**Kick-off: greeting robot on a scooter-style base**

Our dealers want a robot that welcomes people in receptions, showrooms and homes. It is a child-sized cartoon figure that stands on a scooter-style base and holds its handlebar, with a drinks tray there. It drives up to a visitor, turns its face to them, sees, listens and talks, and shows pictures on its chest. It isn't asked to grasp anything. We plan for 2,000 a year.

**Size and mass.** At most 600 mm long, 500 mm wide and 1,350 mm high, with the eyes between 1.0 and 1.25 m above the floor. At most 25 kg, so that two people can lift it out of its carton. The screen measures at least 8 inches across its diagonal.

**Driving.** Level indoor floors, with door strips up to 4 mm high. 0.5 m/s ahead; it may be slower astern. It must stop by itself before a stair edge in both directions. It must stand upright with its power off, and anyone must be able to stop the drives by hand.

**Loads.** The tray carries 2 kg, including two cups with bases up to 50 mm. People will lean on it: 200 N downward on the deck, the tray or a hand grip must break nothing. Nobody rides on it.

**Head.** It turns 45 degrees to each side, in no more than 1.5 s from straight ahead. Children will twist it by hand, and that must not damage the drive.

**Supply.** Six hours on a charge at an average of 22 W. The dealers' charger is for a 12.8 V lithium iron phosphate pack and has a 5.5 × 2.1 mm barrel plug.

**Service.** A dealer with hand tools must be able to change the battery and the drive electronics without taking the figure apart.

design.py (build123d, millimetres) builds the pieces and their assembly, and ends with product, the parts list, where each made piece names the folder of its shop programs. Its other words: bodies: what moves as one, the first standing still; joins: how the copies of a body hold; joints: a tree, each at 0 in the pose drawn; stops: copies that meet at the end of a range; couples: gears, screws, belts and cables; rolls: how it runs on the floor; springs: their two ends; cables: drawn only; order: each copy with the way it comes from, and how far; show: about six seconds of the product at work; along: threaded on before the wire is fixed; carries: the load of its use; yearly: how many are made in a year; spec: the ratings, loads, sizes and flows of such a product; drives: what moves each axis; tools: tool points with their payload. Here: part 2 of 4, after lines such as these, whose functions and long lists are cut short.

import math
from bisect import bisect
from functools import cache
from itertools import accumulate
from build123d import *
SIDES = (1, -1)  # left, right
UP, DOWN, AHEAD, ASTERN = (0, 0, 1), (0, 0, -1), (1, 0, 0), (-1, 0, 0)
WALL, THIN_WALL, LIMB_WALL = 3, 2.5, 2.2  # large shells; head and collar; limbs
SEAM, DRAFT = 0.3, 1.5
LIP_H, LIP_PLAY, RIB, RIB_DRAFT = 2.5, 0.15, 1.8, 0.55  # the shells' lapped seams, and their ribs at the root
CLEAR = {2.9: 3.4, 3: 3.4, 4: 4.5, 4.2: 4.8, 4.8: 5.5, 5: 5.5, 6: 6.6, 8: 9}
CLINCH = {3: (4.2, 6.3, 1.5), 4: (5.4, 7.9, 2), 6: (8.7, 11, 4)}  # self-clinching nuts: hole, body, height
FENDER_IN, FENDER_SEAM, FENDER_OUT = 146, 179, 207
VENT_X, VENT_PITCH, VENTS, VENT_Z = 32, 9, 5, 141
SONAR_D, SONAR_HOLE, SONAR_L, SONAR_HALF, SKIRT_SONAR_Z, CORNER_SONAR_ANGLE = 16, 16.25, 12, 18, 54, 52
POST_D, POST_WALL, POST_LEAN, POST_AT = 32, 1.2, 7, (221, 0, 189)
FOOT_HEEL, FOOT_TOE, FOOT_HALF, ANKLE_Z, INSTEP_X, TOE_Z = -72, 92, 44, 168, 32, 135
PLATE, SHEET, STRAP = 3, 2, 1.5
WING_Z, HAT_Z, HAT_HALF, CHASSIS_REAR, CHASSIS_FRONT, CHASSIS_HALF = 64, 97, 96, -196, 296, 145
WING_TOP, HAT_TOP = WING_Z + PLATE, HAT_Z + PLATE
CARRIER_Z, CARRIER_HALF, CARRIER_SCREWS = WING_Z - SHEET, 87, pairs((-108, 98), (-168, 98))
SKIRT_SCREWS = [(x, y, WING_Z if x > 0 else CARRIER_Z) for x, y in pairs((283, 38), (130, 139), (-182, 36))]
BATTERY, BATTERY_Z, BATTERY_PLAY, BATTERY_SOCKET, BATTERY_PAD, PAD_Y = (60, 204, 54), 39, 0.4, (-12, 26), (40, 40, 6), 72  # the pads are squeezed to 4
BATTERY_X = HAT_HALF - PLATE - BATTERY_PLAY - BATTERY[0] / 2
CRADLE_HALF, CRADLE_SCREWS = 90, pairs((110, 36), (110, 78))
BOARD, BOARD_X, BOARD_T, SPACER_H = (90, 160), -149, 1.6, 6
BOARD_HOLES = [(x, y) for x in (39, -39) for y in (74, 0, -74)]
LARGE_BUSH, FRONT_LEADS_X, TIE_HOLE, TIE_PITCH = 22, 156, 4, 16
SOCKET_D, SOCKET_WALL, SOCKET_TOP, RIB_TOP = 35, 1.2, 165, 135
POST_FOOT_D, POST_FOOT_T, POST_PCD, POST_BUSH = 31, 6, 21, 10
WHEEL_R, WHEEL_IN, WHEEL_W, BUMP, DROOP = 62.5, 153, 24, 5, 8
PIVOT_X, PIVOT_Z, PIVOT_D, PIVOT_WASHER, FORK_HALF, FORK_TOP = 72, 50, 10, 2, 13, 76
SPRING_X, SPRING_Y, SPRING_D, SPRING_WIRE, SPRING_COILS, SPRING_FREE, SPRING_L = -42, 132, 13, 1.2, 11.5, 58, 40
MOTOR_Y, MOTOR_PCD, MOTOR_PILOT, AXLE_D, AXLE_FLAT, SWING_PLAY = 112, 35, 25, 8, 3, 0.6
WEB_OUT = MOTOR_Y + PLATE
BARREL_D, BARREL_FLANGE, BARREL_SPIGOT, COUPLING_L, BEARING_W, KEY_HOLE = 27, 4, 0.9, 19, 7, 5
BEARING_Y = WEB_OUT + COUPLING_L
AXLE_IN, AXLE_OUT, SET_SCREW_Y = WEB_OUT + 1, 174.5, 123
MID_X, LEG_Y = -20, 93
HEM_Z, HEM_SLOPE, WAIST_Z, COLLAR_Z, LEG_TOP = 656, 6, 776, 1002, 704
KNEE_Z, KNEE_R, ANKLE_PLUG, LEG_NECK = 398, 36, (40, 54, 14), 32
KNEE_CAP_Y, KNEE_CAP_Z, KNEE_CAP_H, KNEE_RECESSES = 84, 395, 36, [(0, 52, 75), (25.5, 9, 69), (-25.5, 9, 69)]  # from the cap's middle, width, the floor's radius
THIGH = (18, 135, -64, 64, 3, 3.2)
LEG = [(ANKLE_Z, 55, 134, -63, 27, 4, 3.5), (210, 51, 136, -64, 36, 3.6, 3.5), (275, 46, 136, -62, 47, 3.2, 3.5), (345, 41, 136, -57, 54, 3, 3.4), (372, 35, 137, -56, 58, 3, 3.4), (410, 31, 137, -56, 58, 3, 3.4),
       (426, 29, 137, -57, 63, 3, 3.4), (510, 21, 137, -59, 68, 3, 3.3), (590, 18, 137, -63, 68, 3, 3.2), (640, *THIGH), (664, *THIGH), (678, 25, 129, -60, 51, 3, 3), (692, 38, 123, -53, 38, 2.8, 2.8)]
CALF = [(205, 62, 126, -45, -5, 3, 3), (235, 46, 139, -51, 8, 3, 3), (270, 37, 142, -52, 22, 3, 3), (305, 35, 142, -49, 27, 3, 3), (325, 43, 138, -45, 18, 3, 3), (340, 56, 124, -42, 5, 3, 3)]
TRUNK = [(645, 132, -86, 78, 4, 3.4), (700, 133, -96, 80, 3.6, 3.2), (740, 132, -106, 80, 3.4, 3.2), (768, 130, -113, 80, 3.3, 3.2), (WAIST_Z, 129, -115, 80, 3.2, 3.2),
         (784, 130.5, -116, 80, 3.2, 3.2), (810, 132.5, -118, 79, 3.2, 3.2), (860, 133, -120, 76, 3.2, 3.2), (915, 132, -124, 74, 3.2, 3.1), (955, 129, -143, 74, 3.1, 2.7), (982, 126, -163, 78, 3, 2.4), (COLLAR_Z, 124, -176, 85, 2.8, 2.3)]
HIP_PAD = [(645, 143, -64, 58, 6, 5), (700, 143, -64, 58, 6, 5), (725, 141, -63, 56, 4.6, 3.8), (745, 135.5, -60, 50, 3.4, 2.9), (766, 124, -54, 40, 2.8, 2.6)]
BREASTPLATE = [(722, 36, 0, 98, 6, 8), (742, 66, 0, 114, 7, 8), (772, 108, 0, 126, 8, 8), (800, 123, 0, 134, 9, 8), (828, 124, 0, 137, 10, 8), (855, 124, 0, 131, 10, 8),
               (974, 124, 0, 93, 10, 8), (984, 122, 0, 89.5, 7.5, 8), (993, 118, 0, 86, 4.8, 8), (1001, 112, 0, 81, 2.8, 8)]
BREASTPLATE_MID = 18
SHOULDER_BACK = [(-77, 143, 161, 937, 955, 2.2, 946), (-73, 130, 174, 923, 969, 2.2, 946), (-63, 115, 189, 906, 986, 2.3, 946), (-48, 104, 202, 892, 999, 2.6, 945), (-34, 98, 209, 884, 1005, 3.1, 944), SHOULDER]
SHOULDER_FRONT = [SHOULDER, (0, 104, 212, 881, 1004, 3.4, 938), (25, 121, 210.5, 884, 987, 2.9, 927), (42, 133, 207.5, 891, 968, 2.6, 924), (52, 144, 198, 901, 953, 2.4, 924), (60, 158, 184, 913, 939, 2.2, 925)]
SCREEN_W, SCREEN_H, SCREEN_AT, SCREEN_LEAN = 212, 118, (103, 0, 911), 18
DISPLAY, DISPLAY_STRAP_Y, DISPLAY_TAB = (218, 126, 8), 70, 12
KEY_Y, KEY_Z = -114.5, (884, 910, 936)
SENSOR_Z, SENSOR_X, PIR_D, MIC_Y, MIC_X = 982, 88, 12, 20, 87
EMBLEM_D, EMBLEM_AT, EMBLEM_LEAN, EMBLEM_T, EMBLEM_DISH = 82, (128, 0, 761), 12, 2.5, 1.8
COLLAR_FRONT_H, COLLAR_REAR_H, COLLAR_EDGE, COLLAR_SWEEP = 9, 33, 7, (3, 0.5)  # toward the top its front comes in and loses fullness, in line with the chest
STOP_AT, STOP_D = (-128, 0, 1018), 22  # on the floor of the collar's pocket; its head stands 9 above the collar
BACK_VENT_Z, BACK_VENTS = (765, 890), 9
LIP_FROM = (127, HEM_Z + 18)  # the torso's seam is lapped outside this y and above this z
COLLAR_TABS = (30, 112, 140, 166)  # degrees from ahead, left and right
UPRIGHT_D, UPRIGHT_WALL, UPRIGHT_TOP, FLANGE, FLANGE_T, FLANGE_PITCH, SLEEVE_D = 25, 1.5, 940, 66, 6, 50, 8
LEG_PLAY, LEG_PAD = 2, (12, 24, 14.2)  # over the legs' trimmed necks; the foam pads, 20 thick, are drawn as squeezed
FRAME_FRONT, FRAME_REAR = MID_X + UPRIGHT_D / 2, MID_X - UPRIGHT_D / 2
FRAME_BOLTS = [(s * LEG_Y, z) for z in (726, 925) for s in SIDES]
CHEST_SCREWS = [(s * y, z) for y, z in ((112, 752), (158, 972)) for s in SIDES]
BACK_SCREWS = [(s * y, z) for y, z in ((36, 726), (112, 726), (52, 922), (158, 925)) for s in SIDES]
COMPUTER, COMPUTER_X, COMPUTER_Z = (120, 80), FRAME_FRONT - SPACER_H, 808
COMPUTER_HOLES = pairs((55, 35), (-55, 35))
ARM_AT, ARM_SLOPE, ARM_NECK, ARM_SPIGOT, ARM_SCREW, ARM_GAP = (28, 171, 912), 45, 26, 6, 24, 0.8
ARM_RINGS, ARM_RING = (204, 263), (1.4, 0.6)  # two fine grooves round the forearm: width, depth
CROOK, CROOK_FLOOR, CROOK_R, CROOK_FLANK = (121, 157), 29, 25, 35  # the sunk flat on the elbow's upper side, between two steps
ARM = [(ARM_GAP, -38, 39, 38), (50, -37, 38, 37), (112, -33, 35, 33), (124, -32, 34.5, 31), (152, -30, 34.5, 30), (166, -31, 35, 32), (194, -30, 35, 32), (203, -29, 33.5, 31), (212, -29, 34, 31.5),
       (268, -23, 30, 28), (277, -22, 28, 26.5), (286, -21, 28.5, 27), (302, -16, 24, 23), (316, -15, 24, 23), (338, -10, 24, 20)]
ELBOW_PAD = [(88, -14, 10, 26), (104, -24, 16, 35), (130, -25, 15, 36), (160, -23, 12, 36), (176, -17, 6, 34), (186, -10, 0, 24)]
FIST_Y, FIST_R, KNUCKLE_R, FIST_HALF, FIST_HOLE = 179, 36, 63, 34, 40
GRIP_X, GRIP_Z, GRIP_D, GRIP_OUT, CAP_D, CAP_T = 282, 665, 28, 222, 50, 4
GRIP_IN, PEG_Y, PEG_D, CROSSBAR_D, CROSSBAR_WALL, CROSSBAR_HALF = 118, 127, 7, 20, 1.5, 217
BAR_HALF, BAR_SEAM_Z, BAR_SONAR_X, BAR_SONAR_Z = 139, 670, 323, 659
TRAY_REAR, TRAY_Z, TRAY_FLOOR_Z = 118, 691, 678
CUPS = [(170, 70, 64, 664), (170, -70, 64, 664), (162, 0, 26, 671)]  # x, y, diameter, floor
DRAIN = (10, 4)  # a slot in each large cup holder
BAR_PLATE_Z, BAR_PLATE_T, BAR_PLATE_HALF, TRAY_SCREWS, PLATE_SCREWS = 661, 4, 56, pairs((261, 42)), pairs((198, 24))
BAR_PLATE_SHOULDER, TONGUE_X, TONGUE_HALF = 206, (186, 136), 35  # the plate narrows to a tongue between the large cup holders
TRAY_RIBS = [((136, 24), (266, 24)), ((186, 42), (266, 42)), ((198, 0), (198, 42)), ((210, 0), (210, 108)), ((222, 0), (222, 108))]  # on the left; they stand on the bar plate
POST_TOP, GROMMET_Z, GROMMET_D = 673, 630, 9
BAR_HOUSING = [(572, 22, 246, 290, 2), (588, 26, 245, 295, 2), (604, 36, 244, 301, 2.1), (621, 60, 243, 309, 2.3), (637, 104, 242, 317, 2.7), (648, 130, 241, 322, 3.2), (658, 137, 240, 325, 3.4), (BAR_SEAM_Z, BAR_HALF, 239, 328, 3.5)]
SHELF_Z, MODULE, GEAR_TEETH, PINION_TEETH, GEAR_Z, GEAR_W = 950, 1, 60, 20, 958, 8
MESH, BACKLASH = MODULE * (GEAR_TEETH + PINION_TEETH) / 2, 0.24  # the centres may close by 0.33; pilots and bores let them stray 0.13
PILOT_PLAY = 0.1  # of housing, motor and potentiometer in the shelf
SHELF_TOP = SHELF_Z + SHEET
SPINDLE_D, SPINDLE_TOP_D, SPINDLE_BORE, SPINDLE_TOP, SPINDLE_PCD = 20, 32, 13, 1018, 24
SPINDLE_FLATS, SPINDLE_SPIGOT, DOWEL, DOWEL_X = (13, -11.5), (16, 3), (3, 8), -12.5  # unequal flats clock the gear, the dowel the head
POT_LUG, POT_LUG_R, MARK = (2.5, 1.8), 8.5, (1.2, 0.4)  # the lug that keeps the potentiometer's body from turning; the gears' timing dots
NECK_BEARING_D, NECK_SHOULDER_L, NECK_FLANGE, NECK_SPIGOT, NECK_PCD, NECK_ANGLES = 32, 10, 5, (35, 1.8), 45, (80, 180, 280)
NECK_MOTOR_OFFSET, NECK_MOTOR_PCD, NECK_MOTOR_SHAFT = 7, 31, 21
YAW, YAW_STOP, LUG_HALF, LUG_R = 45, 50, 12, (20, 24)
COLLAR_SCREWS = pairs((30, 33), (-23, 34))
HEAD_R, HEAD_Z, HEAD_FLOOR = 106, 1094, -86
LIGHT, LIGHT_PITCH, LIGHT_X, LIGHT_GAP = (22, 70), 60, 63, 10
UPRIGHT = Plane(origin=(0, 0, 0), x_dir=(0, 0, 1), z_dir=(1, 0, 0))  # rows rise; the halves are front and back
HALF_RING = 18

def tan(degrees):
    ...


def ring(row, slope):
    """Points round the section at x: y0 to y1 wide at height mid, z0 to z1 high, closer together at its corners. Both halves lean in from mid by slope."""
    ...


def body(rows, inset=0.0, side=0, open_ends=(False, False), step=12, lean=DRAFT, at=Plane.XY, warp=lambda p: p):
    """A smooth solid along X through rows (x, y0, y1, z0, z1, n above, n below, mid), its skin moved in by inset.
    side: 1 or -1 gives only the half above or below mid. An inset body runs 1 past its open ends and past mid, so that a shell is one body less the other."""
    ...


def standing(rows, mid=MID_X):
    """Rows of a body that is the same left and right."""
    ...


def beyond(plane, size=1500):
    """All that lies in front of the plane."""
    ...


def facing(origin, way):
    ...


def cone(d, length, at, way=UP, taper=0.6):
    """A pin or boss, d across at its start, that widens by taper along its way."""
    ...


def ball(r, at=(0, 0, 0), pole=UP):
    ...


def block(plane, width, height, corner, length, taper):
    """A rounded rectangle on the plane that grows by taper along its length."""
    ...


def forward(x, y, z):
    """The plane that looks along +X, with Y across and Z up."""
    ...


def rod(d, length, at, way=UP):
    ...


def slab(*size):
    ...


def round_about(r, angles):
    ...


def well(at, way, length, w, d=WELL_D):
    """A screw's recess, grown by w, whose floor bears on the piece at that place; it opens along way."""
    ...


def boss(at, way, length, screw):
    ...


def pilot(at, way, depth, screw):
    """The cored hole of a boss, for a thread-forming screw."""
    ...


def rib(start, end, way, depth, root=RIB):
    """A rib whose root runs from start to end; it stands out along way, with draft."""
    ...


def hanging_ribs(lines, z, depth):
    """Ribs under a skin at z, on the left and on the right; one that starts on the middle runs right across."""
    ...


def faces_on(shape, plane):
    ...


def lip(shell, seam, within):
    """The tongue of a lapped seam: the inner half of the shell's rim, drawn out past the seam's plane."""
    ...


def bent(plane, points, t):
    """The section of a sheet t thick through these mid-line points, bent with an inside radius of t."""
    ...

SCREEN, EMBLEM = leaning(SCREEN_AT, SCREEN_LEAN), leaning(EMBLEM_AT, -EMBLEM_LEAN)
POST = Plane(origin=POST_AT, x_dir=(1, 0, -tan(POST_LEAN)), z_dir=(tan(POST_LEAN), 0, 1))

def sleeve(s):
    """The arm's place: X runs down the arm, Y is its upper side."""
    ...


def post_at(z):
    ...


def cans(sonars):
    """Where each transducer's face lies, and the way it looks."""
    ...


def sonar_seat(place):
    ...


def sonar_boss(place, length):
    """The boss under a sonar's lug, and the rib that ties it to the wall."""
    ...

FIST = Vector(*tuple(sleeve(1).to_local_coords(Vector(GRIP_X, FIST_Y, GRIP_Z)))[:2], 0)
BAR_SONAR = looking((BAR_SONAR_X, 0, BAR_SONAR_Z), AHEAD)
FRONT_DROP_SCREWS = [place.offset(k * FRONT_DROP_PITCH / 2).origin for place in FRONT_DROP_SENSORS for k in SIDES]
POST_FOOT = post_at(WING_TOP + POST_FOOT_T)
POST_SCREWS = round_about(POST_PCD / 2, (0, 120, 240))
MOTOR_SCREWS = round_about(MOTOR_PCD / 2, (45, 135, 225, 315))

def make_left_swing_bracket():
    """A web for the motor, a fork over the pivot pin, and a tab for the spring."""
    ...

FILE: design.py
def make_right_swing_bracket():
    with BuildPart() as bracket:
        add(mirror(make_left_swing_bracket(), Plane.XZ, mode=Mode.PRIVATE))
    return bracket.part


def turned(*points):
    """The body of revolution about Z through these (radius, z)."""
    with BuildPart() as part:
        with BuildSketch(Plane.XZ):
            Polygon(*points, align=None)
        revolve(axis=Axis.Z)
    return part.part


def tapped(d, depth, at, way):
    """A blind thread at its major diameter, and the drilled hole beyond it."""
    core, more = {3: 2.5, 4: 3.3, 6: 5}[d], 0.6 * d
    return facing(at, way).location * turned((0, 0), (d / 2, 0), (d / 2, depth), (core / 2, depth), (core / 2, depth + more), (0, depth + more + 0.3 * core))


PIN_L, PIN_HEAD, PIN_FLATS, PIN_THREAD = FENDER_IN - PLATE - MOTOR_Y + SWING_PLAY, (14, 3), 12, 12
PIN_PROFILE = [(PIVOT_D / 2 - 0.5, PIN_L), (PIVOT_D / 2, PIN_L - 0.5), (PIVOT_D / 2, 0), (PIN_HEAD[0] / 2, 0), (PIN_HEAD[0] / 2, -PIN_HEAD[1])]


def make_pivot_pin():
    """A spanner holds it by its flats; it is greased."""
    with BuildPart() as pin:
        add(turned((0, PIN_L), *PIN_PROFILE, (0, -PIN_HEAD[1])))
        add(tapped(6, PIN_THREAD, (0, 0, PIN_L), DOWN), mode=Mode.SUBTRACT)
        with Locations(*[(s * (PIN_FLATS / 2 + 2), 0, 0) for s in SIDES]):
            Box(4, PIN_HEAD[0], 2 * PIN_HEAD[1], mode=Mode.SUBTRACT)
    return pin.part


BARREL_DEPTH, BARREL_GROOVE = COUPLING_L + 2 * BEARING_W, (23, 1.1)  # DIN 472 for a bore of 22
BARREL_L, BARREL_BORE, BARREL_SEAT_R, SPIGOT_R = BARREL_DEPTH + 3, 18, 10.993, MOTOR_PILOT / 2 - 0.02  # the seat is M7
BARREL_OUTSIDE = [(BARREL_D / 2 - 0.5, BARREL_L), (BARREL_D / 2, BARREL_L - 0.5), (BARREL_D / 2, BARREL_FLANGE), (21.25, BARREL_FLANGE), (21.25, 0)]
BARREL_PILOT = [(SPIGOT_R - 0.2, -BARREL_SPIGOT), (SPIGOT_R, 0.2 - BARREL_SPIGOT), (SPIGOT_R, 0)]
BARREL_SEAT = [(11.5, BARREL_L), (BARREL_SEAT_R, BARREL_L - 0.5), (BARREL_SEAT_R, COUPLING_L), (BARREL_BORE / 2, COUPLING_L)]


def make_axle_housing():
    """Holds two 608 bearings between a shoulder and a circlip. Its spigot shares the bracket's reamed hole with the gearhead's pilot; a key reaches the set screw through its side."""
    r, top = BARREL_GROOVE[0] / 2, BARREL_DEPTH + BARREL_GROOVE[1]
    with BuildPart() as housing:
        add(turned(*BARREL_OUTSIDE, *BARREL_PILOT[::-1], (BARREL_BORE / 2, -BARREL_SPIGOT), *BARREL_SEAT[::-1]))
        add([turned((0, BARREL_DEPTH), (r, BARREL_DEPTH), (r, top), (0, top)), rod(KEY_HOLE, BARREL_D, (0, 0, SET_SCREW_Y - WEB_OUT), AHEAD)], mode=Mode.SUBTRACT)
        add([rod(CLEAR[4], BARREL_FLANGE, (x, y, 0)) for x, y in MOTOR_SCREWS], mode=Mode.SUBTRACT)
    return housing.part


def make_wheel_spring():
    """A coil of 1.1 N/mm, drawn as a tube: 20 N as fitted, 6 N with the wheel right down, 29 N with it right up."""
    return bush(SPRING_D, SPRING_D - 2 * SPRING_WIRE, SPRING_L)


def bush(outside, inside, length):
    with BuildPart() as part:
        with BuildSketch():
            Circle(outside / 2)
            Circle(inside / 2, mode=Mode.SUBTRACT)
        extrude(amount=length)
    return part.part


AXLE_L, AXLE_SHOULDER, AXLE_SOCKET, AXLE_THREAD = AXLE_OUT - AXLE_IN, BEARING_Y - AXLE_IN, 13, 11
AXLE_PROFILE = [(AXLE_D / 2 - 0.5, AXLE_L), (AXLE_D / 2, AXLE_L - 0.5), (AXLE_D / 2, AXLE_SHOULDER), (5.5, AXLE_SHOULDER), (5.5, AXLE_SHOULDER - 1), (8, AXLE_SHOULDER - 1), (8, 0)]
FLAT_FROM = WHEEL_IN - AXLE_IN - 1


def make_axle():
    """Its socket slides on the gearhead's flatted shaft; its own flat drives the wheel. The bearings place it, and only then is the set screw tightened."""
    with BuildPart() as axle:
        add(turned((0, AXLE_L), *AXLE_PROFILE, (AXLE_D / 2 + 0.4, 0), (AXLE_D / 2, 0.4), (AXLE_D / 2, AXLE_SOCKET), (0, AXLE_SOCKET + 0.3 * AXLE_D)))
        add([tapped(4, AXLE_THREAD, (0, 0, AXLE_L), DOWN), rod(4, 9, (0, 0, SET_SCREW_Y - AXLE_IN), AHEAD)], mode=Mode.SUBTRACT)
        with Locations((AXLE_FLAT, 0, FLAT_FROM)):
            Box(AXLE_D, AXLE_D, AXLE_L, align=(Align.MIN, Align.CENTER, Align.MIN), mode=Mode.SUBTRACT)
    return axle.part


def make_battery_cradle():
    """Screwed under the front wing, it presses the pack against two foam pads under the crown."""
    top, floor = WING_Z - SHEET / 2, BATTERY_Z - SHEET / 2
    front, rear = (BATTERY_X + s * (BATTERY[0] / 2 + BATTERY_PLAY + SHEET / 2) for s in SIDES)
    end = BATTERY[1] / 2 + BATTERY_PLAY + SHEET / 2
    with BuildPart() as cradle:
        extrude(bent(Plane.XZ, [(CRADLE_SCREWS[0][0] + 12, top), (front, top), (front, floor), (rear, floor), (rear, floor + 18)], SHEET), CRADLE_HALF, both=True)
        extrude(bent(Plane.YZ.offset(BATTERY_X), [(-end, floor + 16), (-end, floor), (end, floor), (end, floor + 16)], SHEET), 18, both=True)
        add([rod(CLEAR[3], SHEET, (x, y, WING_Z), DOWN) for x, y in CRADLE_SCREWS], mode=Mode.SUBTRACT)
    return cradle.part


def make_board_carrier():
    """A trough, screwed under the crown; the control board stands on its standoffs."""
    front, rear, ear_y = CARRIER_SCREWS[0][0] + 7, CARRIER_SCREWS[-1][0] - 6, CARRIER_SCREWS[0][1] + 5.5
    half = [(ear_y, HAT_Z - SHEET / 2), (CARRIER_HALF, HAT_Z - SHEET / 2), (CARRIER_HALF, CARRIER_Z + SHEET / 2)]
    with BuildPart() as carrier:
        extrude(bent(Plane.YZ.offset(rear), [*half, *[(-y, z) for y, z in reversed(half)]], SHEET), front - rear, dir=AHEAD)
        with BuildSketch(Plane((BOARD_X, 0, CARRIER_Z))):
            RectangleRounded(BOARD[0], BOARD[1] + 2, 4)
        extrude(amount=SHEET)
        with BuildSketch(Plane.XY.offset(CARRIER_Z)):
            with Locations((BOARD_X + 3, 0)):
                RectangleRounded(46, 120, 10)
            with Locations(*[(BOARD_X + x, y) for x, y in BOARD_HOLES], *[(x, y) for x, y, z in SKIRT_SCREWS if z == CARRIER_Z]):
                Circle(CLINCH[3][0] / 2)
        extrude(amount=SHEET, mode=Mode.SUBTRACT)
        add([rod(CLEAR[3], SHEET, (x, y, HAT_Z), DOWN) for x, y in CARRIER_SCREWS], mode=Mode.SUBTRACT)
    return carrier.part


def make_post_rib():
    """One on each side of the socket, welded to it, to the wing and to the web; X is forward and Y up."""
    foot, top = post_at(WING_TOP).X, post_at(RIB_TOP).X
    with BuildPart() as rib:
        with BuildSketch():
            Polygon((HAT_HALF + 4, WING_TOP), (foot + 32, WING_TOP), (foot + 32, WING_TOP + 5), (top + 8, RIB_TOP), (top - 14, RIB_TOP), (HAT_HALF, HAT_Z - 1), (HAT_HALF, WING_TOP + 4), align=None)
        extrude(amount=PLATE)
    return rib.part


def along_post(z):
    return (z - POST_AT[2]) / POST.z_dir.Z


def level_cut(z):
    """The level plane at that height, as the leaning post sees it."""
    return facing((0, 0, along_post(z)), (-tan(POST_LEAN), 0, 1))


def post_tube(d, wall, low, high):
    """Along the post, between two heights; its foot is cut level."""
    start = along_post(low - 10)
    with BuildPart() as tube:
        add(Pos(0, 0, start) * bush(d, d - 2 * wall, along_post(high) - start))
        split(bisect_by=level_cut(low), keep=Keep.TOP)
    return tube.part


def make_post_socket():
    """It leads the post to its screws with 0.6 of play, and passes the load of the post's foot from the wing to the ribs."""
    return post_tube(SOCKET_D, SOCKET_WALL, WING_TOP, SOCKET_TOP)


CROSSBAR_SEAT, CROSSBAR_HOLE = POST.to_local_coords(Vector(GRIP_X, 0, GRIP_Z)), CROSSBAR_D + 0.25


def make_post():
    """Foot, crossbar and bar plate are welded to it in one jig."""
    with BuildPart() as post:
        add(post_tube(POST_D, POST_WALL, POST_FOOT.Z, POST_TOP + 10))
        split(bisect_by=level_cut(POST_TOP), keep=Keep.BOTTOM)
        add([rod(CROSSBAR_HOLE, 2 * POST_D, CROSSBAR_SEAT - Vector(0, POST_D, 0), (0, 1, 0)), rod(GROMMET_D, POST_D, (0, 0, along_post(GROMMET_Z)), AHEAD)], mode=Mode.SUBTRACT)
    return post.part


def make_post_foot():
    """Three M5 screws from below draw it down on the wing, so that the post has no play. Its weld is ground flush, to pass the socket."""
    with BuildPart() as foot:
        add(bush(POST_FOOT_D, POST_BUSH + 0.5, POST_FOOT_T))
        add([rod(5, POST_FOOT_T, (x, y, 0)) for x, y in POST_SCREWS], mode=Mode.SUBTRACT)
    return foot.part


def circuit_board(size, holes, hole_d):
    with BuildPart() as board:
        with BuildSketch():
            Rectangle(*size)
            with Locations(*holes):
                Circle(hole_d / 2, mode=Mode.SUBTRACT)
        extrude(amount=BOARD_T)
    return board.part


def make_control_board():
    return circuit_board(BOARD, BOARD_HOLES, 3.2)


LIGHT_HOLES = [(0, s * LIGHT_PITCH / 2) for s in SIDES]


def make_light_board():
    return circuit_board(LIGHT, LIGHT_HOLES, 3.2)


# ---------------------------------------------------------------- frame of the figure

def make_leg_flange():
    with BuildPart() as flange:
        with BuildSketch():
            RectangleRounded(FLANGE, FLANGE, 8)
            Circle(10, mode=Mode.SUBTRACT)
            with GridLocations(FLANGE_PITCH, FLANGE_PITCH, 2, 2):  # tapped M6
                Circle(3, mode=Mode.SUBTRACT)
            with GridLocations(FLANGE, 0, 2, 1):  # room for the foot's screws
                Circle(6, mode=Mode.SUBTRACT)
        extrude(amount=FLANGE_T)
    return flange.part


UPRIGHT_FOOT = HAT_TOP + FLANGE_T
UPRIGHT_HOLES = sorted({z - UPRIGHT_FOOT for _, z in FRAME_BOLTS})


def make_upright():
    """A steel sleeve in each cross hole keeps its bolt from crushing the tube."""
    with BuildPart() as upright:
        add(bush(UPRIGHT_D, UPRIGHT_D - 2 * UPRIGHT_WALL, UPRIGHT_TOP - UPRIGHT_FOOT))
        add([rod(SLEEVE_D + 0.1, 2 * UPRIGHT_D, (-UPRIGHT_D, 0, z), AHEAD) for z in UPRIGHT_HOLES], mode=Mode.SUBTRACT)
    return upright.part


def rear_holes(low, high):
    """The holes for the frame's bolts and for the back shell's clinch nuts, in a piece behind the uprights."""
    return [rod(d, SHEET, (FRAME_REAR, y, z), ASTERN) for d, places in ((CLEAR[5], FRAME_BOLTS), (CLINCH[4][0], BACK_SCREWS)) for y, z in places if low < z < high]


def make_hip_bar():
    """Two foam pads under its flange press the legs' plugs into the feet."""
    x, z = FRAME_REAR - SHEET / 2, LEG_TOP + LEG_PLAY + SHEET / 2
    with BuildPart() as bar:
        extrude(bent(Plane.XZ, [(x, LEG_TOP + 34), (x, z), (x - 15, z)], SHEET), 119, both=True)
        add(rear_holes(LEG_TOP, LEG_TOP + 34), mode=Mode.SUBTRACT)
    return bar.part


def make_chest_frame():
    half = [(120, 714), (120, 762), (104, 782), (104, 940), (168, 962), (168, 982), (140, 982), (78, 944), (78, 868)]
    with BuildPart() as frame:
        with BuildSketch(forward(FRAME_FRONT, 0, 0)) as outline:
            Polygon(*half, *[(-y, z) for y, z in reversed(half)], align=None)
            fillet(outline.vertices(), 5)
            with Locations((0, COMPUTER_Z)):
                RectangleRounded(92, 92, 10, mode=Mode.SUBTRACT)
            for d, places in ((CLEAR[5], FRAME_BOLTS), (CLEAR[4.2], CHEST_SCREWS), (CLINCH[3][0], [(y, COMPUTER_Z + z) for y, z in COMPUTER_HOLES]),
                              (TIE_HOLE, [(k * TIE_PITCH, 861) for k in range(-2, 3)])):
                with Locations(*places):
                    Circle(d / 2, mode=Mode.SUBTRACT)
        extrude(amount=SHEET)
    return frame.part


def sector(radii, half_angle, turn=0):
    """Part of a ring about the origin."""
    with BuildSketch() as face:
        with BuildLine():
            inner, outer = (CenterArc((0, 0), r, turn - half_angle, 2 * half_angle) for r in radii)
            Line(inner @ 0, outer @ 0)
            Line(inner @ 1, outer @ 1)
        make_face()
    return face.sketch


NECK_SCREWS = round_about(NECK_PCD / 2, NECK_ANGLES)
NECK_MOTOR_HOLES = [(x, NECK_MOTOR_OFFSET + y) for x, y in round_about(NECK_MOTOR_PCD / 2, range(0, 360, 60))]
NECK_MOTOR_SCREWS = NECK_MOTOR_HOLES[:4]
POT_LUG_AT = Vector(0, -MESH) + Vector(-POT_LUG_R, 0).rotate(Axis.Z, 180 / PINION_TEETH)


def make_neck_bracket():
    """A bar behind the uprights, with a shelf for the neck's drive."""
    x, z, bar_top = FRAME_REAR - SHEET / 2, SHELF_Z + SHEET / 2, 937
    with BuildPart() as bracket:
        extrude(bent(Plane.XZ, [(x, bar_top), (x, z), (42, z)], SHEET), 72, both=True)
        with BuildSketch(forward(FRAME_REAR, 0, bar_top - 13)):
            RectangleRounded(336, 26, 6)
            with Locations((0, -12)):  # deeper between the uprights, where the head's weight twists it
                RectangleRounded(2 * LEG_Y + UPRIGHT_D, 38, 6)
        extrude(amount=-SHEET)
        add(rear_holes(900, SHELF_Z), mode=Mode.SUBTRACT)
        with BuildSketch(Plane.XY.offset(SHELF_Z)):
            add(sector((LUG_R[0] - 0.5, LUG_R[1] + 0.5), YAW_STOP + LUG_HALF))  # the head's hard stops
            holes = {NECK_SPIGOT[0] + PILOT_PLAY: [(0, 0)], 12 + PILOT_PLAY: [(0, MESH)], 8 + PILOT_PLAY: [(0, -MESH)], POT_LUG[0] + 2 * PILOT_PLAY: [POT_LUG_AT],
                     CLEAR[3]: NECK_SCREWS + [(x, MESH + y) for x, y in NECK_MOTOR_SCREWS], CLINCH[4][0]: COLLAR_SCREWS}
            for d, places in holes.items():
                with Locations(*places):
                    Circle(d / 2)
        extrude(amount=SHEET, mode=Mode.SUBTRACT)
    return bracket.part


# ---------------------------------------------------------------- limbs

@cache
def leg_form(w):
    """The right leg."""
    top, inner, outer, back, front, *fullness = LEG[-1]
    with BuildPart() as form:
        add(body([(*row, MID_X) for row in (*LEG[:-1], (top, inner + w / 4, outer, back, front - w / 4, *fullness))], w, step=9, at=UPRIGHT))
        add(body([(*row, MID_X) for row in CALF], w, at=UPRIGHT))
        with BuildPart():  # the discs on both sides of the knee
            with BuildSketch(Plane.XY.offset(KNEE_Z)) as disc:
                face, rim, e = MID_X + KNEE_R, MID_X + KNEE_R + 16 - w, w * tan(22.5)
                Polygon((MID_X, w - 143.5), (face - e, w - 141.5), (rim, e - 125.5), (rim, -42.5 - e), (face - e, -26.5 - w), (MID_X, -24.5 - w), align=None)
                fillet(disc.vertices().group_by(Axis.X)[1], 5 - w)
            revolve(axis=Axis((MID_X, 0, KNEE_Z), (0, 1, 0)))
            add(rod(2 * (KNEE_R + 18 - w), 160, (MID_X + 11, -160, KNEE_Z), (0, 1, 0)), mode=Mode.INTERSECT)
        for y, width, r in KNEE_RECESSES:  # the knee cap, a sunk roller between two slots
            with BuildPart(mode=Mode.SUBTRACT) as recess:
                add(block(forward(35, y - KNEE_CAP_Y, KNEE_CAP_Z), width + 2 * w, KNEE_CAP_H + bool(y) + 2 * w, 3 + w, 40, 8))
                add(rod(2 * (r - w), 120, (MID_X, -140, KNEE_CAP_Z), (0, 1, 0)), mode=Mode.SUBTRACT)
                fillet(recess.faces().filter_by(GeomType.CYLINDER).sort_by(SortBy.AREA)[-1].edges(), 1 + w)
        with BuildPart() as plug:  # it stands in the foot
            with BuildSketch(Plane((MID_X, -LEG_Y, ANKLE_Z - 10 + w))):
                RectangleRounded(ANKLE_PLUG[0] - 2 * w, ANKLE_PLUG[1] - 2 * w, ANKLE_PLUG[2] - w)
            extrude(amount=20)
            fillet(plug.edges().group_by(Axis.Z)[0], 4 - w)
        if w:  # the skin is thicker at both ends, and rounds the corners inside
            add(Pos(MID_X, -LEG_Y, top - w - 0.3) * (slab(200, 200, w) - cone(LEG_NECK + 20, w, (0, 0, 0), UP, 45)), mode=Mode.SUBTRACT)
            add(cone(LEG_NECK - 2 * w, 1.5 * w, (MID_X, -LEG_Y, top - 0.3 * w), DOWN, 45))
            add(Pos(MID_X, -LEG_Y, ANKLE_Z) * slab(200, 200, w + 0.3) - block(Plane((MID_X, -LEG_Y, ANKLE_Z - 1)), ANKLE_PLUG[0] - 2 * w, ANKLE_PLUG[1] - 2 * w, ANKLE_PLUG[2] - w, 9, 0), mode=Mode.SUBTRACT)
            add(block(Plane((MID_X, -LEG_Y, ANKLE_Z + 0.5 * w)), ANKLE_PLUG[0] - 2 * w - 0.1, ANKLE_PLUG[1] - 2 * w - 0.1, ANKLE_PLUG[2] - w, w, 45))
        add(rod(LEG_NECK - 2 * w, 20, (MID_X, -LEG_Y, LEG_TOP + bool(w)), DOWN))
    return form.part


LEG_HOLE, LEG_NECK_BORE = UPRIGHT_D + 1, 27.5  # both are drilled after blowing


@cache
def make_right_leg():
    with BuildPart() as leg:
        add(leg_form(0))
        add(leg_form(LIMB_WALL), mode=Mode.SUBTRACT)
        add(rod(LEG_HOLE, 10, (MID_X, -LEG_Y, ANKLE_Z - 14)), mode=Mode.SUBTRACT)
    return leg.part


def make_left_leg():
    with BuildPart() as leg:
        add(mirror(make_right_leg(), Plane.XZ, mode=Mode.PRIVATE))
    return leg.part


def fist(w):
    with BuildPart() as form:
        with BuildSketch(Plane(FIST, (1, 0, 0), (0, -1, 0))) as half:
            with Locations(Location((FIST_R - KNUCKLE_R, 0), 180)):
                Circle(KNUCKLE_R - w)
            Rectangle(2 * FIST_R, 2 * (FIST_HALF - w), align=(Align.MIN, Align.CENTER), mode=Mode.INTERSECT)
            fillet(half.vertices().group_by(Axis.X)[-1], 7 - w)
        revolve(axis=Axis(FIST, UP))
    return form.part


@cache
def arm_form(w):
    """X runs down the arm from the sleeve; the same piece serves left and right."""
    def rows(table, n):
        return [(x, under, upper, -half, half, n, n, 0) for x, under, upper, half in table]

    with BuildPart() as form:
        add(body(rows(ARM, 2.6), w, step=6))
        core = body(rows(ARM, 2.6), ARM_RING[1] + w, step=6)
        add([rod(100, ARM_RING[0] + w, (x - w / 2, 0, 0), AHEAD) - core for x in ARM_RINGS], mode=Mode.SUBTRACT)
        with BuildPart(mode=Mode.SUBTRACT):
            with BuildSketch():
                with Locations((sum(CROOK) / 2, CROOK_FLOOR - w)):
                    Trapezoid(CROOK[1] - CROOK[0] + w + 34 * tan(CROOK_FLANK), 34, 90 - CROOK_FLANK, rotation=180)
            extrude(amount=FIST_HALF - 1, both=True)
            with BuildSketch(Plane.YZ):
                RectangleRounded(2 * (CROOK_FLOOR - w), 2 * (FIST_HALF - 0.5 - w), CROOK_R - w)
            extrude(amount=ARM_RINGS[0], mode=Mode.SUBTRACT)
        add(body(rows(ELBOW_PAD, 4), w, step=8))
        add(fist(w))
        add(rod(ARM_NECK - 2 * w, 10 + ARM_SPIGOT + bool(w), (10, 0, 0), ASTERN))
        if w:  # the skin rounds the corners inside
            add(cone(ARM_NECK - 2 * w, w, (ARM_GAP + 0.4 * w, 0, 0), AHEAD, 45))
            add(body(rows(ARM, 2.6), 0.7 * w, step=6) & fist(0.7 * w))
    return form.part


def make_arm():
    with BuildPart() as arm:
        add(arm_form(0))
        add(arm_form(LIMB_WALL), mode=Mode.SUBTRACT)
        add([rod(6, 6, (0, 0, s * ARM_SCREW), AHEAD) for s in SIDES], mode=Mode.SUBTRACT)  # for the rivet nuts
        add(rod(FIST_HOLE, 2 * FIST_HALF, FIST + (0, 0, FIST_HALF), DOWN), mode=Mode.SUBTRACT)  # the grip passes through both walls, in a foam sleeve that takes up the frame's errors
    return arm.part


# ---------------------------------------------------------------- torso

def shoulders(rows, w, open_ends):
    """Half of the left shoulder, from the parting to the front or the back."""
    return body([(x, inner, outer, bottom, top, 2.3, n, mid) for x, inner, outer, bottom, top, n, mid in rows], w, open_ends=open_ends, step=8, lean=0)


@cache
def trunk(w, side):
    rise = 200 * tan(HEM_SLOPE)
    with BuildPart() as form:
        add(body(standing(TRUNK), w, side, (False, True), step=7, at=UPRIGHT))
        add(body(standing(HIP_PAD), w, side, at=UPRIGHT))
        with BuildSketch(Plane.XZ):  # the hem rises to front and back
            with Locations((MID_X, HEM_Z + w)):
                Polygon((-side * 200, -rise), (side * 200, rise), (side * 200, -100), (-side * 200, -100), align=None)
        extrude(amount=250, both=True, mode=Mode.SUBTRACT)
    return form.part


def leg_openings(gap=1):
    inner, outer, back, front, *n = THIGH
    right = body([(z, inner - gap, outer + gap, back - gap, front + gap, *n, MID_X) for z in (HEM_Z - 4 - gap, HEM_Z + 15 + gap)], lean=DRAFT, at=UPRIGHT)
    return [right, right.mirror(Plane.XZ)]


def breastplate(w):
    return body(standing(BREASTPLATE, BREASTPLATE_MID), w, step=7, at=UPRIGHT)


@cache
def chest_form(w):
    with BuildPart() as form:
        add(trunk(w, 1))
        add(breastplate(w))
        with BuildPart() as medallion:
            add(cone(2 * (71 - w), 100, (55, 0, EMBLEM_AT[2] - 1), AHEAD, -7))
            split(bisect_by=EMBLEM.offset(EMBLEM_DISH - w), keep=Keep.BOTTOM)
            fillet(medallion.faces().filter_by(GeomType.PLANE).sort_by(Axis.X)[-1].edges(), 4.5 - w)
        left = shoulders(SHOULDER_FRONT, w, (True, False)) - beyond(facing(sleeve(1).origin, sleeve(1).x_dir).offset(-w))
        add([left, left.mirror(Plane.XZ)])
        with BuildPart(mode=Mode.SUBTRACT):  # the screen's bezel
            for ahead, grow in ((0, w), (25, w + 5)):
                with BuildSketch(Plane(SCREEN.offset(1.5 - w / 2).origin + Vector(ahead, 0, 0), SCREEN.x_dir, SCREEN.z_dir)):
                    RectangleRounded(SCREEN_W + 2 * grow, SCREEN_H + 2 * grow, 1.5 + grow)
            loft(ruled=True)
        seat = EMBLEM.offset(-EMBLEM_T - w)
        add(cone(EMBLEM_D - 1.6 + 1.4 * w, 12, seat.origin, seat.z_dir, 20), mode=Mode.SUBTRACT)
        add(cone(EMBLEM_D + 2 + w, EMBLEM_DISH + 1, EMBLEM.offset(-w).origin, seat.z_dir, 75), mode=Mode.SUBTRACT)  # the dish inside the medallion's ring
    return form.part


def torso_lap(w, depth):
    """Flanks and shoulders at the seam, w inside the skin, from the seam on forward."""
    left, behind = shoulders(SHOULDER_FRONT, w, (True, False)), forward(MID_X - 1, 0, 0)
    with BuildPart() as lap:
        add([Solid.extrude(face, (1 + depth, 0, 0)) for part in (trunk(w, 1), left, left.mirror(Plane.XZ)) for face in faces_on(part, behind)])
        add([slab(200, 2 * (LIP_FROM[0] + 2 * w - WALL), 2 * COLLAR_Z), beyond(facing((0, 0, LIP_FROM[1] + 2 * w), DOWN))], mode=Mode.SUBTRACT)
    return lap.part


def display_strap_line():
    """(x, z) along the middle of a strap: an upright tab, the run behind the display, an upright tab."""
    low, high = (SCREEN.from_local_coords((0, s * (DISPLAY[1] / 2 + 2), -DISPLAY[2] - STRAP / 2)) for s in (-1, 1))
    return [(low.X, low.Z - DISPLAY_TAB - 6), (low.X, low.Z), (high.X, high.Z), (high.X, high.Z + DISPLAY_TAB + 6)]


DISPLAY_SCREWS = [(x + STRAP / 2, s * DISPLAY_STRAP_Y, z + way * DISPLAY_TAB) for (x, z), way in zip(display_strap_line()[1:3], (-1, 1)) for s in SIDES]


def make_chest_shell():
    posts = [(FRAME_FRONT + SHEET, y, z) for y, z in CHEST_SCREWS]
    mics = [(MIC_X - 3, s * MIC_Y, SENSOR_Z) for s in SIDES]
    with BuildPart() as chest:
        add(chest_form(0))
        with BuildPart():  # three touch keys beside the screen; their foil electrodes and lead aren't drawn
            add([block(forward(70, KEY_Y, z), 7, 16, 1.5, 70, -0.6) for z in KEY_Z])
            add(breastplate(-0.8), mode=Mode.INTERSECT)
        add(chest_form(WALL), mode=Mode.SUBTRACT)
        add(torso_lap(WALL / 2, LIP_H + SEAM), mode=Mode.SUBTRACT)
        with BuildPart():  # bosses for the frame, the display's straps and the microphones
            add([boss(at, AHEAD, 75, 4.2) for at in posts] + [boss(at, AHEAD, 25, 2.9) for at in DISPLAY_SCREWS] + [cone(9, 8, at, AHEAD) for at in mics])
            for x, y, z in posts:  # a web ties each post to the flank, or to the shoulder's crown
                root = Vector(x + 70, y, z)
                add(rib(root, root + (Vector(0, 0, 45) if z > SCREEN_AT[2] else Vector(0, math.copysign(35, y), 0)), ASTERN, 67, 2.4))
            add(chest_form(WALL / 2), mode=Mode.INTERSECT)
        holes = [pilot(at, AHEAD, 10, 2.9) for at in DISPLAY_SCREWS]
        for x, y, z in posts:  # stepped, so that the core pins are short
            floor = max(p.X for p, _ in chest_form(WALL).find_intersection_points(Axis((x, y, z), AHEAD))) + 0.8
            holes += [cone(5.2, 25, (x, y, z), AHEAD, -0.55) + pilot((x + 24, y, z), AHEAD, floor - x - 24, 4.2)]
        holes += [rod(6.2, 3, at, AHEAD) + rod(2.5, 16, at, AHEAD) for at in mics]
        holes += [rod(PIR_D + 0.2, 20, (SENSOR_X - 12, 0, SENSOR_Z), AHEAD), rod(2, 16, (SENSOR_X - 14, 0, SENSOR_Z + 16), AHEAD)]
        holes += [rod(EMBLEM_D - 10, 30, EMBLEM.offset(-4).origin - Vector(15, 0, 0), AHEAD)]
        holes += [Solid.extrude(SCREEN.offset(-0.5) * Face.make_rect(SCREEN_W - 3, SCREEN_H - 4), (4, 0, 0))]
        for s in SIDES:  # the arm's spigot and its two screws
            wall = sleeve(s).from_local_coords((-WALL / 2, 0, 0))
            holes += [Solid.extrude(forward(wall.X - 16, wall.Y, wall.Z) * Face(Wire.make_ellipse(ARM_NECK / 2 + 0.8, ARM_NECK / 2 * math.cos(math.radians(ARM_SLOPE)) + 1.6)), (32, 0, 0))]
            holes += [rod(5.4, 14, sleeve(s).from_local_coords((-WALL / 2, 0, k * ARM_SCREW)) - Vector(7, 0, 0), AHEAD) for k in SIDES]
        add(holes + leg_openings(), mode=Mode.SUBTRACT)
    return chest.part

@cache
def back_form(w):
    with BuildPart() as form:
        add(trunk(w, -1))
        left = shoulders(SHOULDER_BACK, w, (False, True))
        add([left, left.mirror(Plane.XZ)])
        wells = [well((FRAME_REAR - SHEET, y, z), ASTERN, 110, w) for y, z in BACK_SCREWS]
        add(wells, mode=Mode.SUBTRACT)
    return form.part


def make_back_shell():
    with BuildPart() as back:
        add(back_form(0))
        add(back_form(WALL), mode=Mode.SUBTRACT)
        add(lip(back.part, forward(MID_X, 0, 0), torso_lap(WALL / 2 + LIP_PLAY, LIP_H)))
        holes = [rod(CLEAR[4], 5, (FRAME_REAR - 1, y, z), ASTERN) for y, z in BACK_SCREWS]
        holes += [block(forward(-132, (k - BACK_VENTS // 2) * VENT_PITCH, z), 3, 24, 1.4, 32, 0) for z in BACK_VENT_Z for k in range(BACK_VENTS)]  # air for the computer
        add(holes + leg_openings(), mode=Mode.SUBTRACT)
    return back.part


@cache
def collar_form(w):
    z, half, back, front, *n = TRUNK[-1]
    levels = [(share, 0, 0.7 * share) for share in (0, 1)]  # share of the height, share of the rounded edge, and how far the outline has come in
    levels += [(1, math.sin(a), 0.7 + (COLLAR_EDGE - w) * (1 - math.cos(a))) for a in map(math.radians, (18, 36, 54, 72, 88))]
    sections = []
    for share, up, less in levels:
        e, points, rise = less + w, [], (share * (COLLAR_FRONT_H - COLLAR_EDGE) + up * COLLAR_EDGE) / COLLAR_FRONT_H
        for p in map(UPRIGHT.from_local_coords, ring((0, e - half, half - e, back + e, front - e - rise * COLLAR_SWEEP[0], n[0] - rise * COLLAR_SWEEP[1], n[1], MID_X), 0)):
            height = COLLAR_FRONT_H + (COLLAR_REAR_H - COLLAR_FRONT_H) * (front - p.X) / (front - back)
            points.append(Vector(p.X, p.Y, z + SEAM + (share * (height - COLLAR_EDGE) + up * (COLLAR_EDGE - w) if share else -bool(w))))
        sections.append(Wire([Edge.make_spline(arc, parameters=list(range(HALF_RING + 1))) for arc in (points[:HALF_RING + 1], points[HALF_RING:] + points[:1])]))
    return Solid.make_loft(sections, ruled=True)


@cache
def collar_hollows(w):
    """The head's socket with its four screw wells, and the open pocket behind it for the stop button."""
    with BuildPart() as hollows:
        add(ball(HEAD_R + 2 + w, (0, 0, HEAD_Z), AHEAD))
        add([well((x, y, SHELF_TOP), UP, 70, w * WALL / THIN_WALL) for x, y in COLLAR_SCREWS])
        with BuildPart() as pocket:
            add(block(Plane((STOP_AT[0], 0, STOP_AT[2] - w)), 44 + 2 * w, 104 + 2 * w, 14 + w, 28, 6))
            fillet(pocket.faces().sort_by(Axis.Z)[0].edges(), 6 + w)
    return hollows.part


def sunk_shell(form, hollows, wall, top):
    """A lid whose hollows may hang below its rim; top is a plane that lies in its upper wall."""
    with BuildPart() as shell:
        add(form(0))
        add(form(wall), mode=Mode.SUBTRACT)
        add(hollows(wall) - beyond(top))
        add(hollows(0), mode=Mode.SUBTRACT)
    return shell.part


def collar_tab(angle):
    """A rib that stands on the torso's rim and reaches down inside it, with a lead-in."""
    way = Vector(AHEAD).rotate(Axis.Z, angle)
    room, skin = trunk(WALL, 1 if way.X > 0 else -1), collar_form(THIN_WALL / 2)
    rim, wall = (max((p - Vector(MID_X, 0, 0)).dot(way) for p, _ in form.find_intersection_points(Axis((MID_X, 0, z), way))) for form, z in ((room, COLLAR_Z), (skin, COLLAR_Z + 1)))
    root = Vector(MID_X, 0, COLLAR_Z + COLLAR_REAR_H)
    with BuildPart() as tab:
        with BuildSketch(Plane((MID_X, 0, COLLAR_Z), way, way.cross(Vector(UP)))):
            Polygon((rim - 9, -4), (rim - 4.5, -4), (rim - LIP_PLAY, 0), (wall - 0.7, 0), (wall - 0.7, COLLAR_REAR_H), (rim - 10, COLLAR_REAR_H), align=None)
        extrude(amount=RIB, both=True)
        add(rib(root, root + way * (wall + 5), DOWN, COLLAR_REAR_H + 5), mode=Mode.INTERSECT)
        add(beyond(Plane.XY.offset(COLLAR_Z + 1)) - skin, mode=Mode.SUBTRACT)
    return tab.part


def make_collar():
    _, _, back, front, *_ = TRUNK[-1]
    top = facing((front, 0, COLLAR_Z + SEAM + COLLAR_FRONT_H - THIN_WALL / 2), (COLLAR_REAR_H - COLLAR_FRONT_H, 0, front - back))
    with BuildPart() as collar:
        add(sunk_shell(collar_form, collar_hollows, THIN_WALL, top))
        add([collar_tab(s * angle) for angle in COLLAR_TABS for s in SIDES])
        add([rod(SPINDLE_TOP_D + 8, 20, (0, 0, HEAD_Z - HEAD_R - 10)), rod(STOP_D + 0.3, THIN_WALL + 1, STOP_AT, DOWN)] + [rod(CLEAR[4], 5, (x, y, SHELF_TOP - 1)) for x, y in COLLAR_SCREWS], mode=Mode.SUBTRACT)
    return collar.part


def make_display_strap():
    with BuildPart() as strap:
        extrude(bent(Plane.XZ, display_strap_line(), STRAP), 8, both=True)
        add([rod(CLEAR[2.9], STRAP, (x, 0, z), ASTERN) for x, y, z in DISPLAY_SCREWS if y > 0], mode=Mode.SUBTRACT)
    return strap.part


def make_emblem():
    """A tinted lens; the light board stands on its two bosses."""
    with BuildPart() as lens:
        add(turned((0, 0), (EMBLEM_D / 2 - 1, 0), (EMBLEM_D / 2 - 0.5, EMBLEM_T / 2), (EMBLEM_D / 2 - 0.5, EMBLEM_T), (0, EMBLEM_T)))
        add([boss((x, y, -LIGHT_GAP), UP, LIGHT_GAP, 2.9) for x, y in LIGHT_HOLES])
        add([pilot((x, y, -LIGHT_GAP), UP, LIGHT_GAP, 2.9) for x, y in LIGHT_HOLES], mode=Mode.SUBTRACT)
    return lens.part


# ---------------------------------------------------------------- handlebar

def make_crossbar():
    """It runs through the post and both grips"""
    return bush(CROSSBAR_D, CROSSBAR_D - 2 * CROSSBAR_WALL, 2 * CROSSBAR_HALF)


def make_bar_plate():
    """Welded to post and crossbar, it reaches back under the tray and carries it."""
    half = [(GRIP_X - CROSSBAR_D / 2, BAR_PLATE_HALF), (BAR_PLATE_SHOULDER, BAR_PLATE_HALF), *((x, TONGUE_HALF) for x in TONGUE_X)]
    with BuildPart() as plate:
        with BuildSketch() as outline:
            Polygon(*half, *[(x, -y) for x, y in reversed(half)], align=None)
            fillet(outline.vertices().sort_by(Axis.X)[:-2], 8)
            with Locations((post_at(BAR_PLATE_Z).X, 0)):
                Circle(POST_D / 2 + 0.15, mode=Mode.SUBTRACT)
            with Locations(*TRAY_SCREWS, *PLATE_SCREWS):
                Circle(CLEAR[4.2] / 2, mode=Mode.SUBTRACT)
        extrude(amount=BAR_PLATE_T)
    return plate.part


GRIP_L, GRIP_DRAFT, GRIP_SEAT = GRIP_OUT - GRIP_IN, 0.55, GRIP_D + 0.4


def grip_seats():
    return [rod(GRIP_SEAT, 30, (GRIP_X, s * (GRIP_IN - 0.5), GRIP_Z), (0, s, 0)) for s in SIDES]


def housing_notches():
    """In the housing's rim, open upward: for the grips, and for the bar plate."""
    mouths = [block(Plane((GRIP_X, s * (GRIP_IN + 14.5), GRIP_Z - 0.5)), GRIP_SEAT - 0.02, 29, 0.5, 8, 1) for s in SIDES]
    plate = block(Plane((BAR_HOUSING[-1][2], 0, BAR_PLATE_Z - SEAM)), 22, 2 * (BAR_PLATE_HALF + 0.5), 0.5, 12, 1)
    return [seat + mouth for seat, mouth in zip(grip_seats(), mouths)] + [plate]


@cache
def housing_form(w):
    with BuildPart() as form:
        add(body(standing(BAR_HOUSING, None), w, open_ends=(False, True), step=7, lean=0, at=UPRIGHT))
        add([well((x, y, BAR_PLATE_Z), DOWN, 60, w) for x, y in TRAY_SCREWS], mode=Mode.SUBTRACT)
    return form.part


def make_bar_housing():
    bottom = BAR_HOUSING[0][0]
    with BuildPart() as housing:
        add(housing_form(0))
        add(housing_form(WALL), mode=Mode.SUBTRACT)
        with BuildPart():
            add(sonar_boss(BAR_SONAR, 32))
            add(housing_form(WALL / 2), mode=Mode.INTERSECT)
        holes = [rod(POST_D + 1.2, WALL + 1, post_at(bottom + WALL / 2) - Vector(0, 0, WALL / 2 + 0.5))] + [rod(SONAR_HOLE, 20, at - way * 10, way) for at, way in cans([BAR_SONAR])]
        holes += [rod(CLEAR[4.2], 5, (x, y, BAR_PLATE_Z + 1), DOWN) for x, y in TRAY_SCREWS] + [pilot(sonar_seat(BAR_SONAR), DOWN, 14, 2.9)]
        add(holes + housing_notches(), mode=Mode.SUBTRACT)
    return housing.part


@cache
def tray_form(w):
    _, half, back, front, n = BAR_HOUSING[-1]
    rim = [(BAR_SEAM_Z + SEAM, 0), (678, 0.5), (685, 1.6), (689, 4), (TRAY_Z, 8)]  # height, and how far the outline has come in
    return body(standing([(z, half - e, TRAY_REAR + e, front - e, n, 6) for z, e in rim], (back + front) / 2), w, open_ends=(True, False), step=3, lean=0, at=UPRIGHT)


@cache
def tray_hollows(w):
    """The dish and its three cup holders."""
    with BuildPart() as hollows:
        for z, grow in ((TRAY_FLOOR_Z - w, w), (TRAY_Z + 4, w + 6)):
            with BuildSketch(Plane.XY.offset(z)) as dish:
                with BuildLine():
                    front = ThreePointArc((286 + grow, -107 - grow), (300 + grow, 0), (286 + grow, 107 + grow))
                    Polyline(front @ 1, (TRAY_REAR + 15 - grow, 117 + grow), (TRAY_REAR + 15 - grow, -117 - grow), front @ 0)
                make_face()
                fillet(dish.vertices().group_by(Axis.X)[0], 46 + grow)
                fillet(dish.vertices().group_by(Axis.X)[-1], 8 + grow)
        loft(ruled=True)
        add([cone(d - 6 + 2 * w, TRAY_FLOOR_Z - floor + 2 + w, (x, y, floor - w), UP, 10) for x, y, d, floor in CUPS])
    return hollows.part


def make_tray():
    """Its ribs and four bosses stand on the bar plate, and its floor on the crossbar. Two pegs lock the grips."""
    seat, floor = BAR_PLATE_Z + BAR_PLATE_T, TRAY_FLOOR_Z - WALL / 2
    posts, pegs = [(x, y, seat) for x, y in TRAY_SCREWS + PLATE_SCREWS], [(GRIP_X, s * PEG_Y, GRIP_Z + CROSSBAR_D / 2 + 0.5) for s in SIDES]
    with BuildPart() as tray:
        add(sunk_shell(tray_form, tray_hollows, WALL, Plane.XY.offset(TRAY_Z - WALL / 2)))
        add(grip_seats(), mode=Mode.SUBTRACT)
        add([boss(at, UP, floor - seat, 4.2) for at in posts] + hanging_ribs(TRAY_RIBS, floor, floor - seat) + [cone(PEG_D, TRAY_Z - WALL / 2 - at[2], at) for at in pegs])
        add([boss(at, UP, TRAY_Z - WALL / 2 - at.Z, 2.9) for at in FRONT_DROP_SCREWS])
        holes = [pilot(at, UP, TRAY_FLOOR_Z - 2.5 - seat, 4.2) for at in posts] + [pilot(at, UP, TRAY_Z - WALL - 0.5 - at[2], 4.2) for at in pegs]
        holes += [pilot(at, UP, TRAY_Z - WALL - at.Z, 2.9) for at in FRONT_DROP_SCREWS]
        add(holes + [block(Plane((x, y, z - WALL - 1)), *DRAIN, 1.5, WALL + 2, 0) for x, y, _, z in CUPS[:2]], mode=Mode.SUBTRACT)
    return tray.part


def grip_bore(length):
    """From under the cap inward; it is snug on the crossbar's end."""
    return cone(CROSSBAR_D + 0.2, length, (0, 0, GRIP_L - WALL), DOWN, GRIP_DRAFT)


def make_grip():
    """A sleeve with an end cap, along Z from its inner end, +X down. It slides through the fist on to the crossbar, and the tray's peg drops into its hole."""
    with BuildPart() as grip:
        add(turned((0, 0), (GRIP_D / 2 - 0.8, 0), (GRIP_D / 2, 0.8), (GRIP_D / 2, GRIP_L - CAP_T - 0.4), (CAP_D / 2, GRIP_L - CAP_T), (CAP_D / 2, GRIP_L - 0.8), (0, GRIP_L)))
        fillet(grip.edges().filter_by(GeomType.CIRCLE).sort_by(Axis.Z)[-1], 1)
        add([grip_bore(GRIP_L), cone(PEG_D + 0.2, GRIP_D, (0, 0, PEG_Y - GRIP_IN), ASTERN)], mode=Mode.SUBTRACT)
    return grip.part


# ---------------------------------------------------------------- neck

def teeth(count):
    """The outline of an involute spur gear of 20 degrees, with a tooth on +X."""
    pitch_r = MODULE * count / 2
    base_r, root, tip = pitch_r * math.cos(math.radians(20)), pitch_r - 1.25 * MODULE, pitch_r + MODULE

    def involute(r):
        return math.tan(a := math.acos(min(base_r / r, 1))) - a

    def point(r, turn, side):
        a = turn + side * (math.pi / (2 * count) - BACKLASH / (4 * pitch_r) + involute(pitch_r) - involute(r))
        return r * math.cos(a), r * math.sin(a)

    start, step = max(root, base_r), 2 * math.pi / count
    with BuildSketch() as outline:
        with BuildLine():
            for turn in (k * step for k in range(count)):
                for side in SIDES:
                    ThreePointArc(*(point(r, turn, side) for r in (start, (start + tip) / 2, tip)))
                    if start > root:
                        Line(point(root, turn, side), point(start, turn, side))
                Line(point(tip, turn, -1), point(tip, turn, 1))
                Line(point(root, turn, 1), point(root, turn + step, -1))
        make_face()
    return outline.sketch


GEAR_WEB, GEAR_BORE, HUB_DROP = 3, SPINDLE_D + 0.03, GEAR_Z - SHELF_Z


def timing_dots(count, numbers):
    """A sunk dot at the root of each of these teeth."""
    return [cone(MARK[0], MARK[1], (x, y, GEAR_W), DOWN, -20) for x, y in round_about(MODULE * (count / 2 - 1.7), [360 * k / count for k in numbers])]


def gear_moulding():
    """The neck gear before its bore is reamed. Its upper hub takes the spindle's two flats one way only; the lug underneath runs in the bracket's slot."""
    with BuildPart() as gear:
        extrude(teeth(GEAR_TEETH), GEAR_W)
        add(cone(52, GEAR_W, (0, 0, GEAR_WEB), UP, 2), mode=Mode.SUBTRACT)
        add(cone(23.8, HUB_DROP, (0, 0, -HUB_DROP), UP, 1))
        for grow, taper, mode in ((2.6, 0.6, Mode.ADD), (0.1, -0.55, Mode.SUBTRACT)):
            with BuildSketch(Plane.XY.offset(GEAR_WEB)):
                Circle(SPINDLE_TOP_D / 2 + grow)
                with Locations((sum(SPINDLE_FLATS) / 2, 0)):
                    Rectangle(SPINDLE_FLATS[0] - SPINDLE_FLATS[1] + 2 * grow, 2 * SPINDLE_TOP_D, mode=Mode.INTERSECT)
            extrude(amount=GEAR_W - GEAR_WEB, taper=taper, mode=mode)
        extrude(sector(LUG_R, LUG_HALF), HUB_DROP - 0.4, dir=DOWN, taper=0.55)
        add([rod(SPINDLE_D - 0.5, GEAR_WEB, (0, 0, 0.5)), cone(SPINDLE_D - 0.5, HUB_DROP + 1, (0, 0, 0.5), DOWN)], mode=Mode.SUBTRACT)
        add(timing_dots(GEAR_TEETH, [-GEAR_TEETH // 4]), mode=Mode.SUBTRACT)
    return gear.part


def make_neck_gear():
    with BuildPart() as gear:
        add(gear_moulding())
        add(rod(GEAR_BORE, HUB_DROP + GEAR_WEB, (0, 0, -HUB_DROP)), mode=Mode.SUBTRACT)
    return gear.part


def flatted(d, flat, length):
    """A shaft along Z with a flat toward +X."""
    with BuildPart() as shaft:
        with BuildSketch():
            Circle(d / 2)
            with Locations((flat, 0)):
                Rectangle(d, d, align=(Align.MIN, Align.CENTER), mode=Mode.SUBTRACT)
        extrude(amount=length)
    return shaft.part


def make_pinion():
    """It turns the potentiometer by the shaft's flat, and lies between the flat's end and a push-on ring.
    With its two dots either side of the gear's, the flat faces away from the body's lug and the wiper is at mid-track; 20 degrees of track are left at each of the head's stops."""
    with BuildPart() as pinion:
        extrude(teeth(PINION_TEETH), GEAR_W)
        add(turned((5.1, GEAR_WEB), (6.9, GEAR_WEB), (7, GEAR_W), (5, GEAR_W)), mode=Mode.SUBTRACT)
        add([flatted(5.97, 2.48, GEAR_W), *timing_dots(PINION_TEETH, [PINION_TEETH // 4 - 1, PINION_TEETH // 4])], mode=Mode.SUBTRACT)
    return pinion.part


# Slip clutch: three disc springs in series, each pressed from 1.15 to 0.7, hold the drive pinion on the hub's flange with 250 N. It slips at 0.55 N m, which is 1.6 N m at the head.
# The lock nut is run down until the springs touch and then 0.9 of a turn more, whatever the stack's height; a torque wrench checks the slip. 0.1 of wear or swell changes it by 3%.
# The potentiometer and the hard stops lie on the head's side of it, so the angle is never lost.
CLUTCH_FLANGE, CLUTCH_SEAT_D, CLUTCH_STEM_D, CLUTCH_PITCH, CLUTCH_BORE, CLUTCH_SCREW_Z = (17, 1.5), 12, 10, 1.5, 6.02, 4.5
PINION_L, CLUTCH_WASHER, DISC_SPRING, DISC_SPRINGS, CLUTCH_TIP, CLUTCH_FLATS = GEAR_W + 1, 2, 0.7, 3, (7.5, 4), 6
CLUTCH_NUT_Z, CLUTCH_FLOOR = PINION_L + CLUTCH_WASHER + DISC_SPRINGS * DISC_SPRING, NECK_MOTOR_SHAFT - HUB_DROP
CLUTCH_THREAD = (PINION_L + CLUTCH_WASHER, 25.5)  # from, to
CLUTCH_L = CLUTCH_THREAD[1] + CLUTCH_TIP[1]
CLUTCH_OUTSIDE = [(CLUTCH_TIP[0] / 2 - 0.5, CLUTCH_L), (CLUTCH_TIP[0] / 2, CLUTCH_L - 0.5), (CLUTCH_TIP[0] / 2, CLUTCH_THREAD[1]), (CLUTCH_STEM_D / 2, CLUTCH_THREAD[1] - 0.8), (CLUTCH_STEM_D / 2, PINION_L - 0.5),
                  (CLUTCH_SEAT_D / 2 - 0.4, PINION_L - 0.5), (CLUTCH_SEAT_D / 2, PINION_L - 0.9), (CLUTCH_SEAT_D / 2, 0), (CLUTCH_FLANGE[0] / 2, 0), (CLUTCH_FLANGE[0] / 2, -CLUTCH_FLANGE[1])]
CLUTCH_INSIDE = [(CLUTCH_BORE / 2 + 0.4, -CLUTCH_FLANGE[1]), (CLUTCH_BORE / 2, 0.4 - CLUTCH_FLANGE[1]), (CLUTCH_BORE / 2, CLUTCH_FLOOR), (0, CLUTCH_FLOOR)]


def make_clutch_hub():
    """It bottoms on the motor's shaft; its set screw bears on the flat, under the pinion. A spanner holds its tip while the nut is set."""
    with BuildPart() as hub:
        add(turned(*CLUTCH_OUTSIDE, *CLUTCH_INSIDE, (0, CLUTCH_L)))
        with Locations(*[(s * (CLUTCH_FLATS / 2 + 2), 0, CLUTCH_L) for s in SIDES]):
            Box(4, CLUTCH_TIP[0], 2 * CLUTCH_TIP[1] - 1, mode=Mode.SUBTRACT)
        add(rod(3, CLUTCH_SEAT_D, (0, 0, CLUTCH_SCREW_Z), AHEAD), mode=Mode.SUBTRACT)
    return hub.part
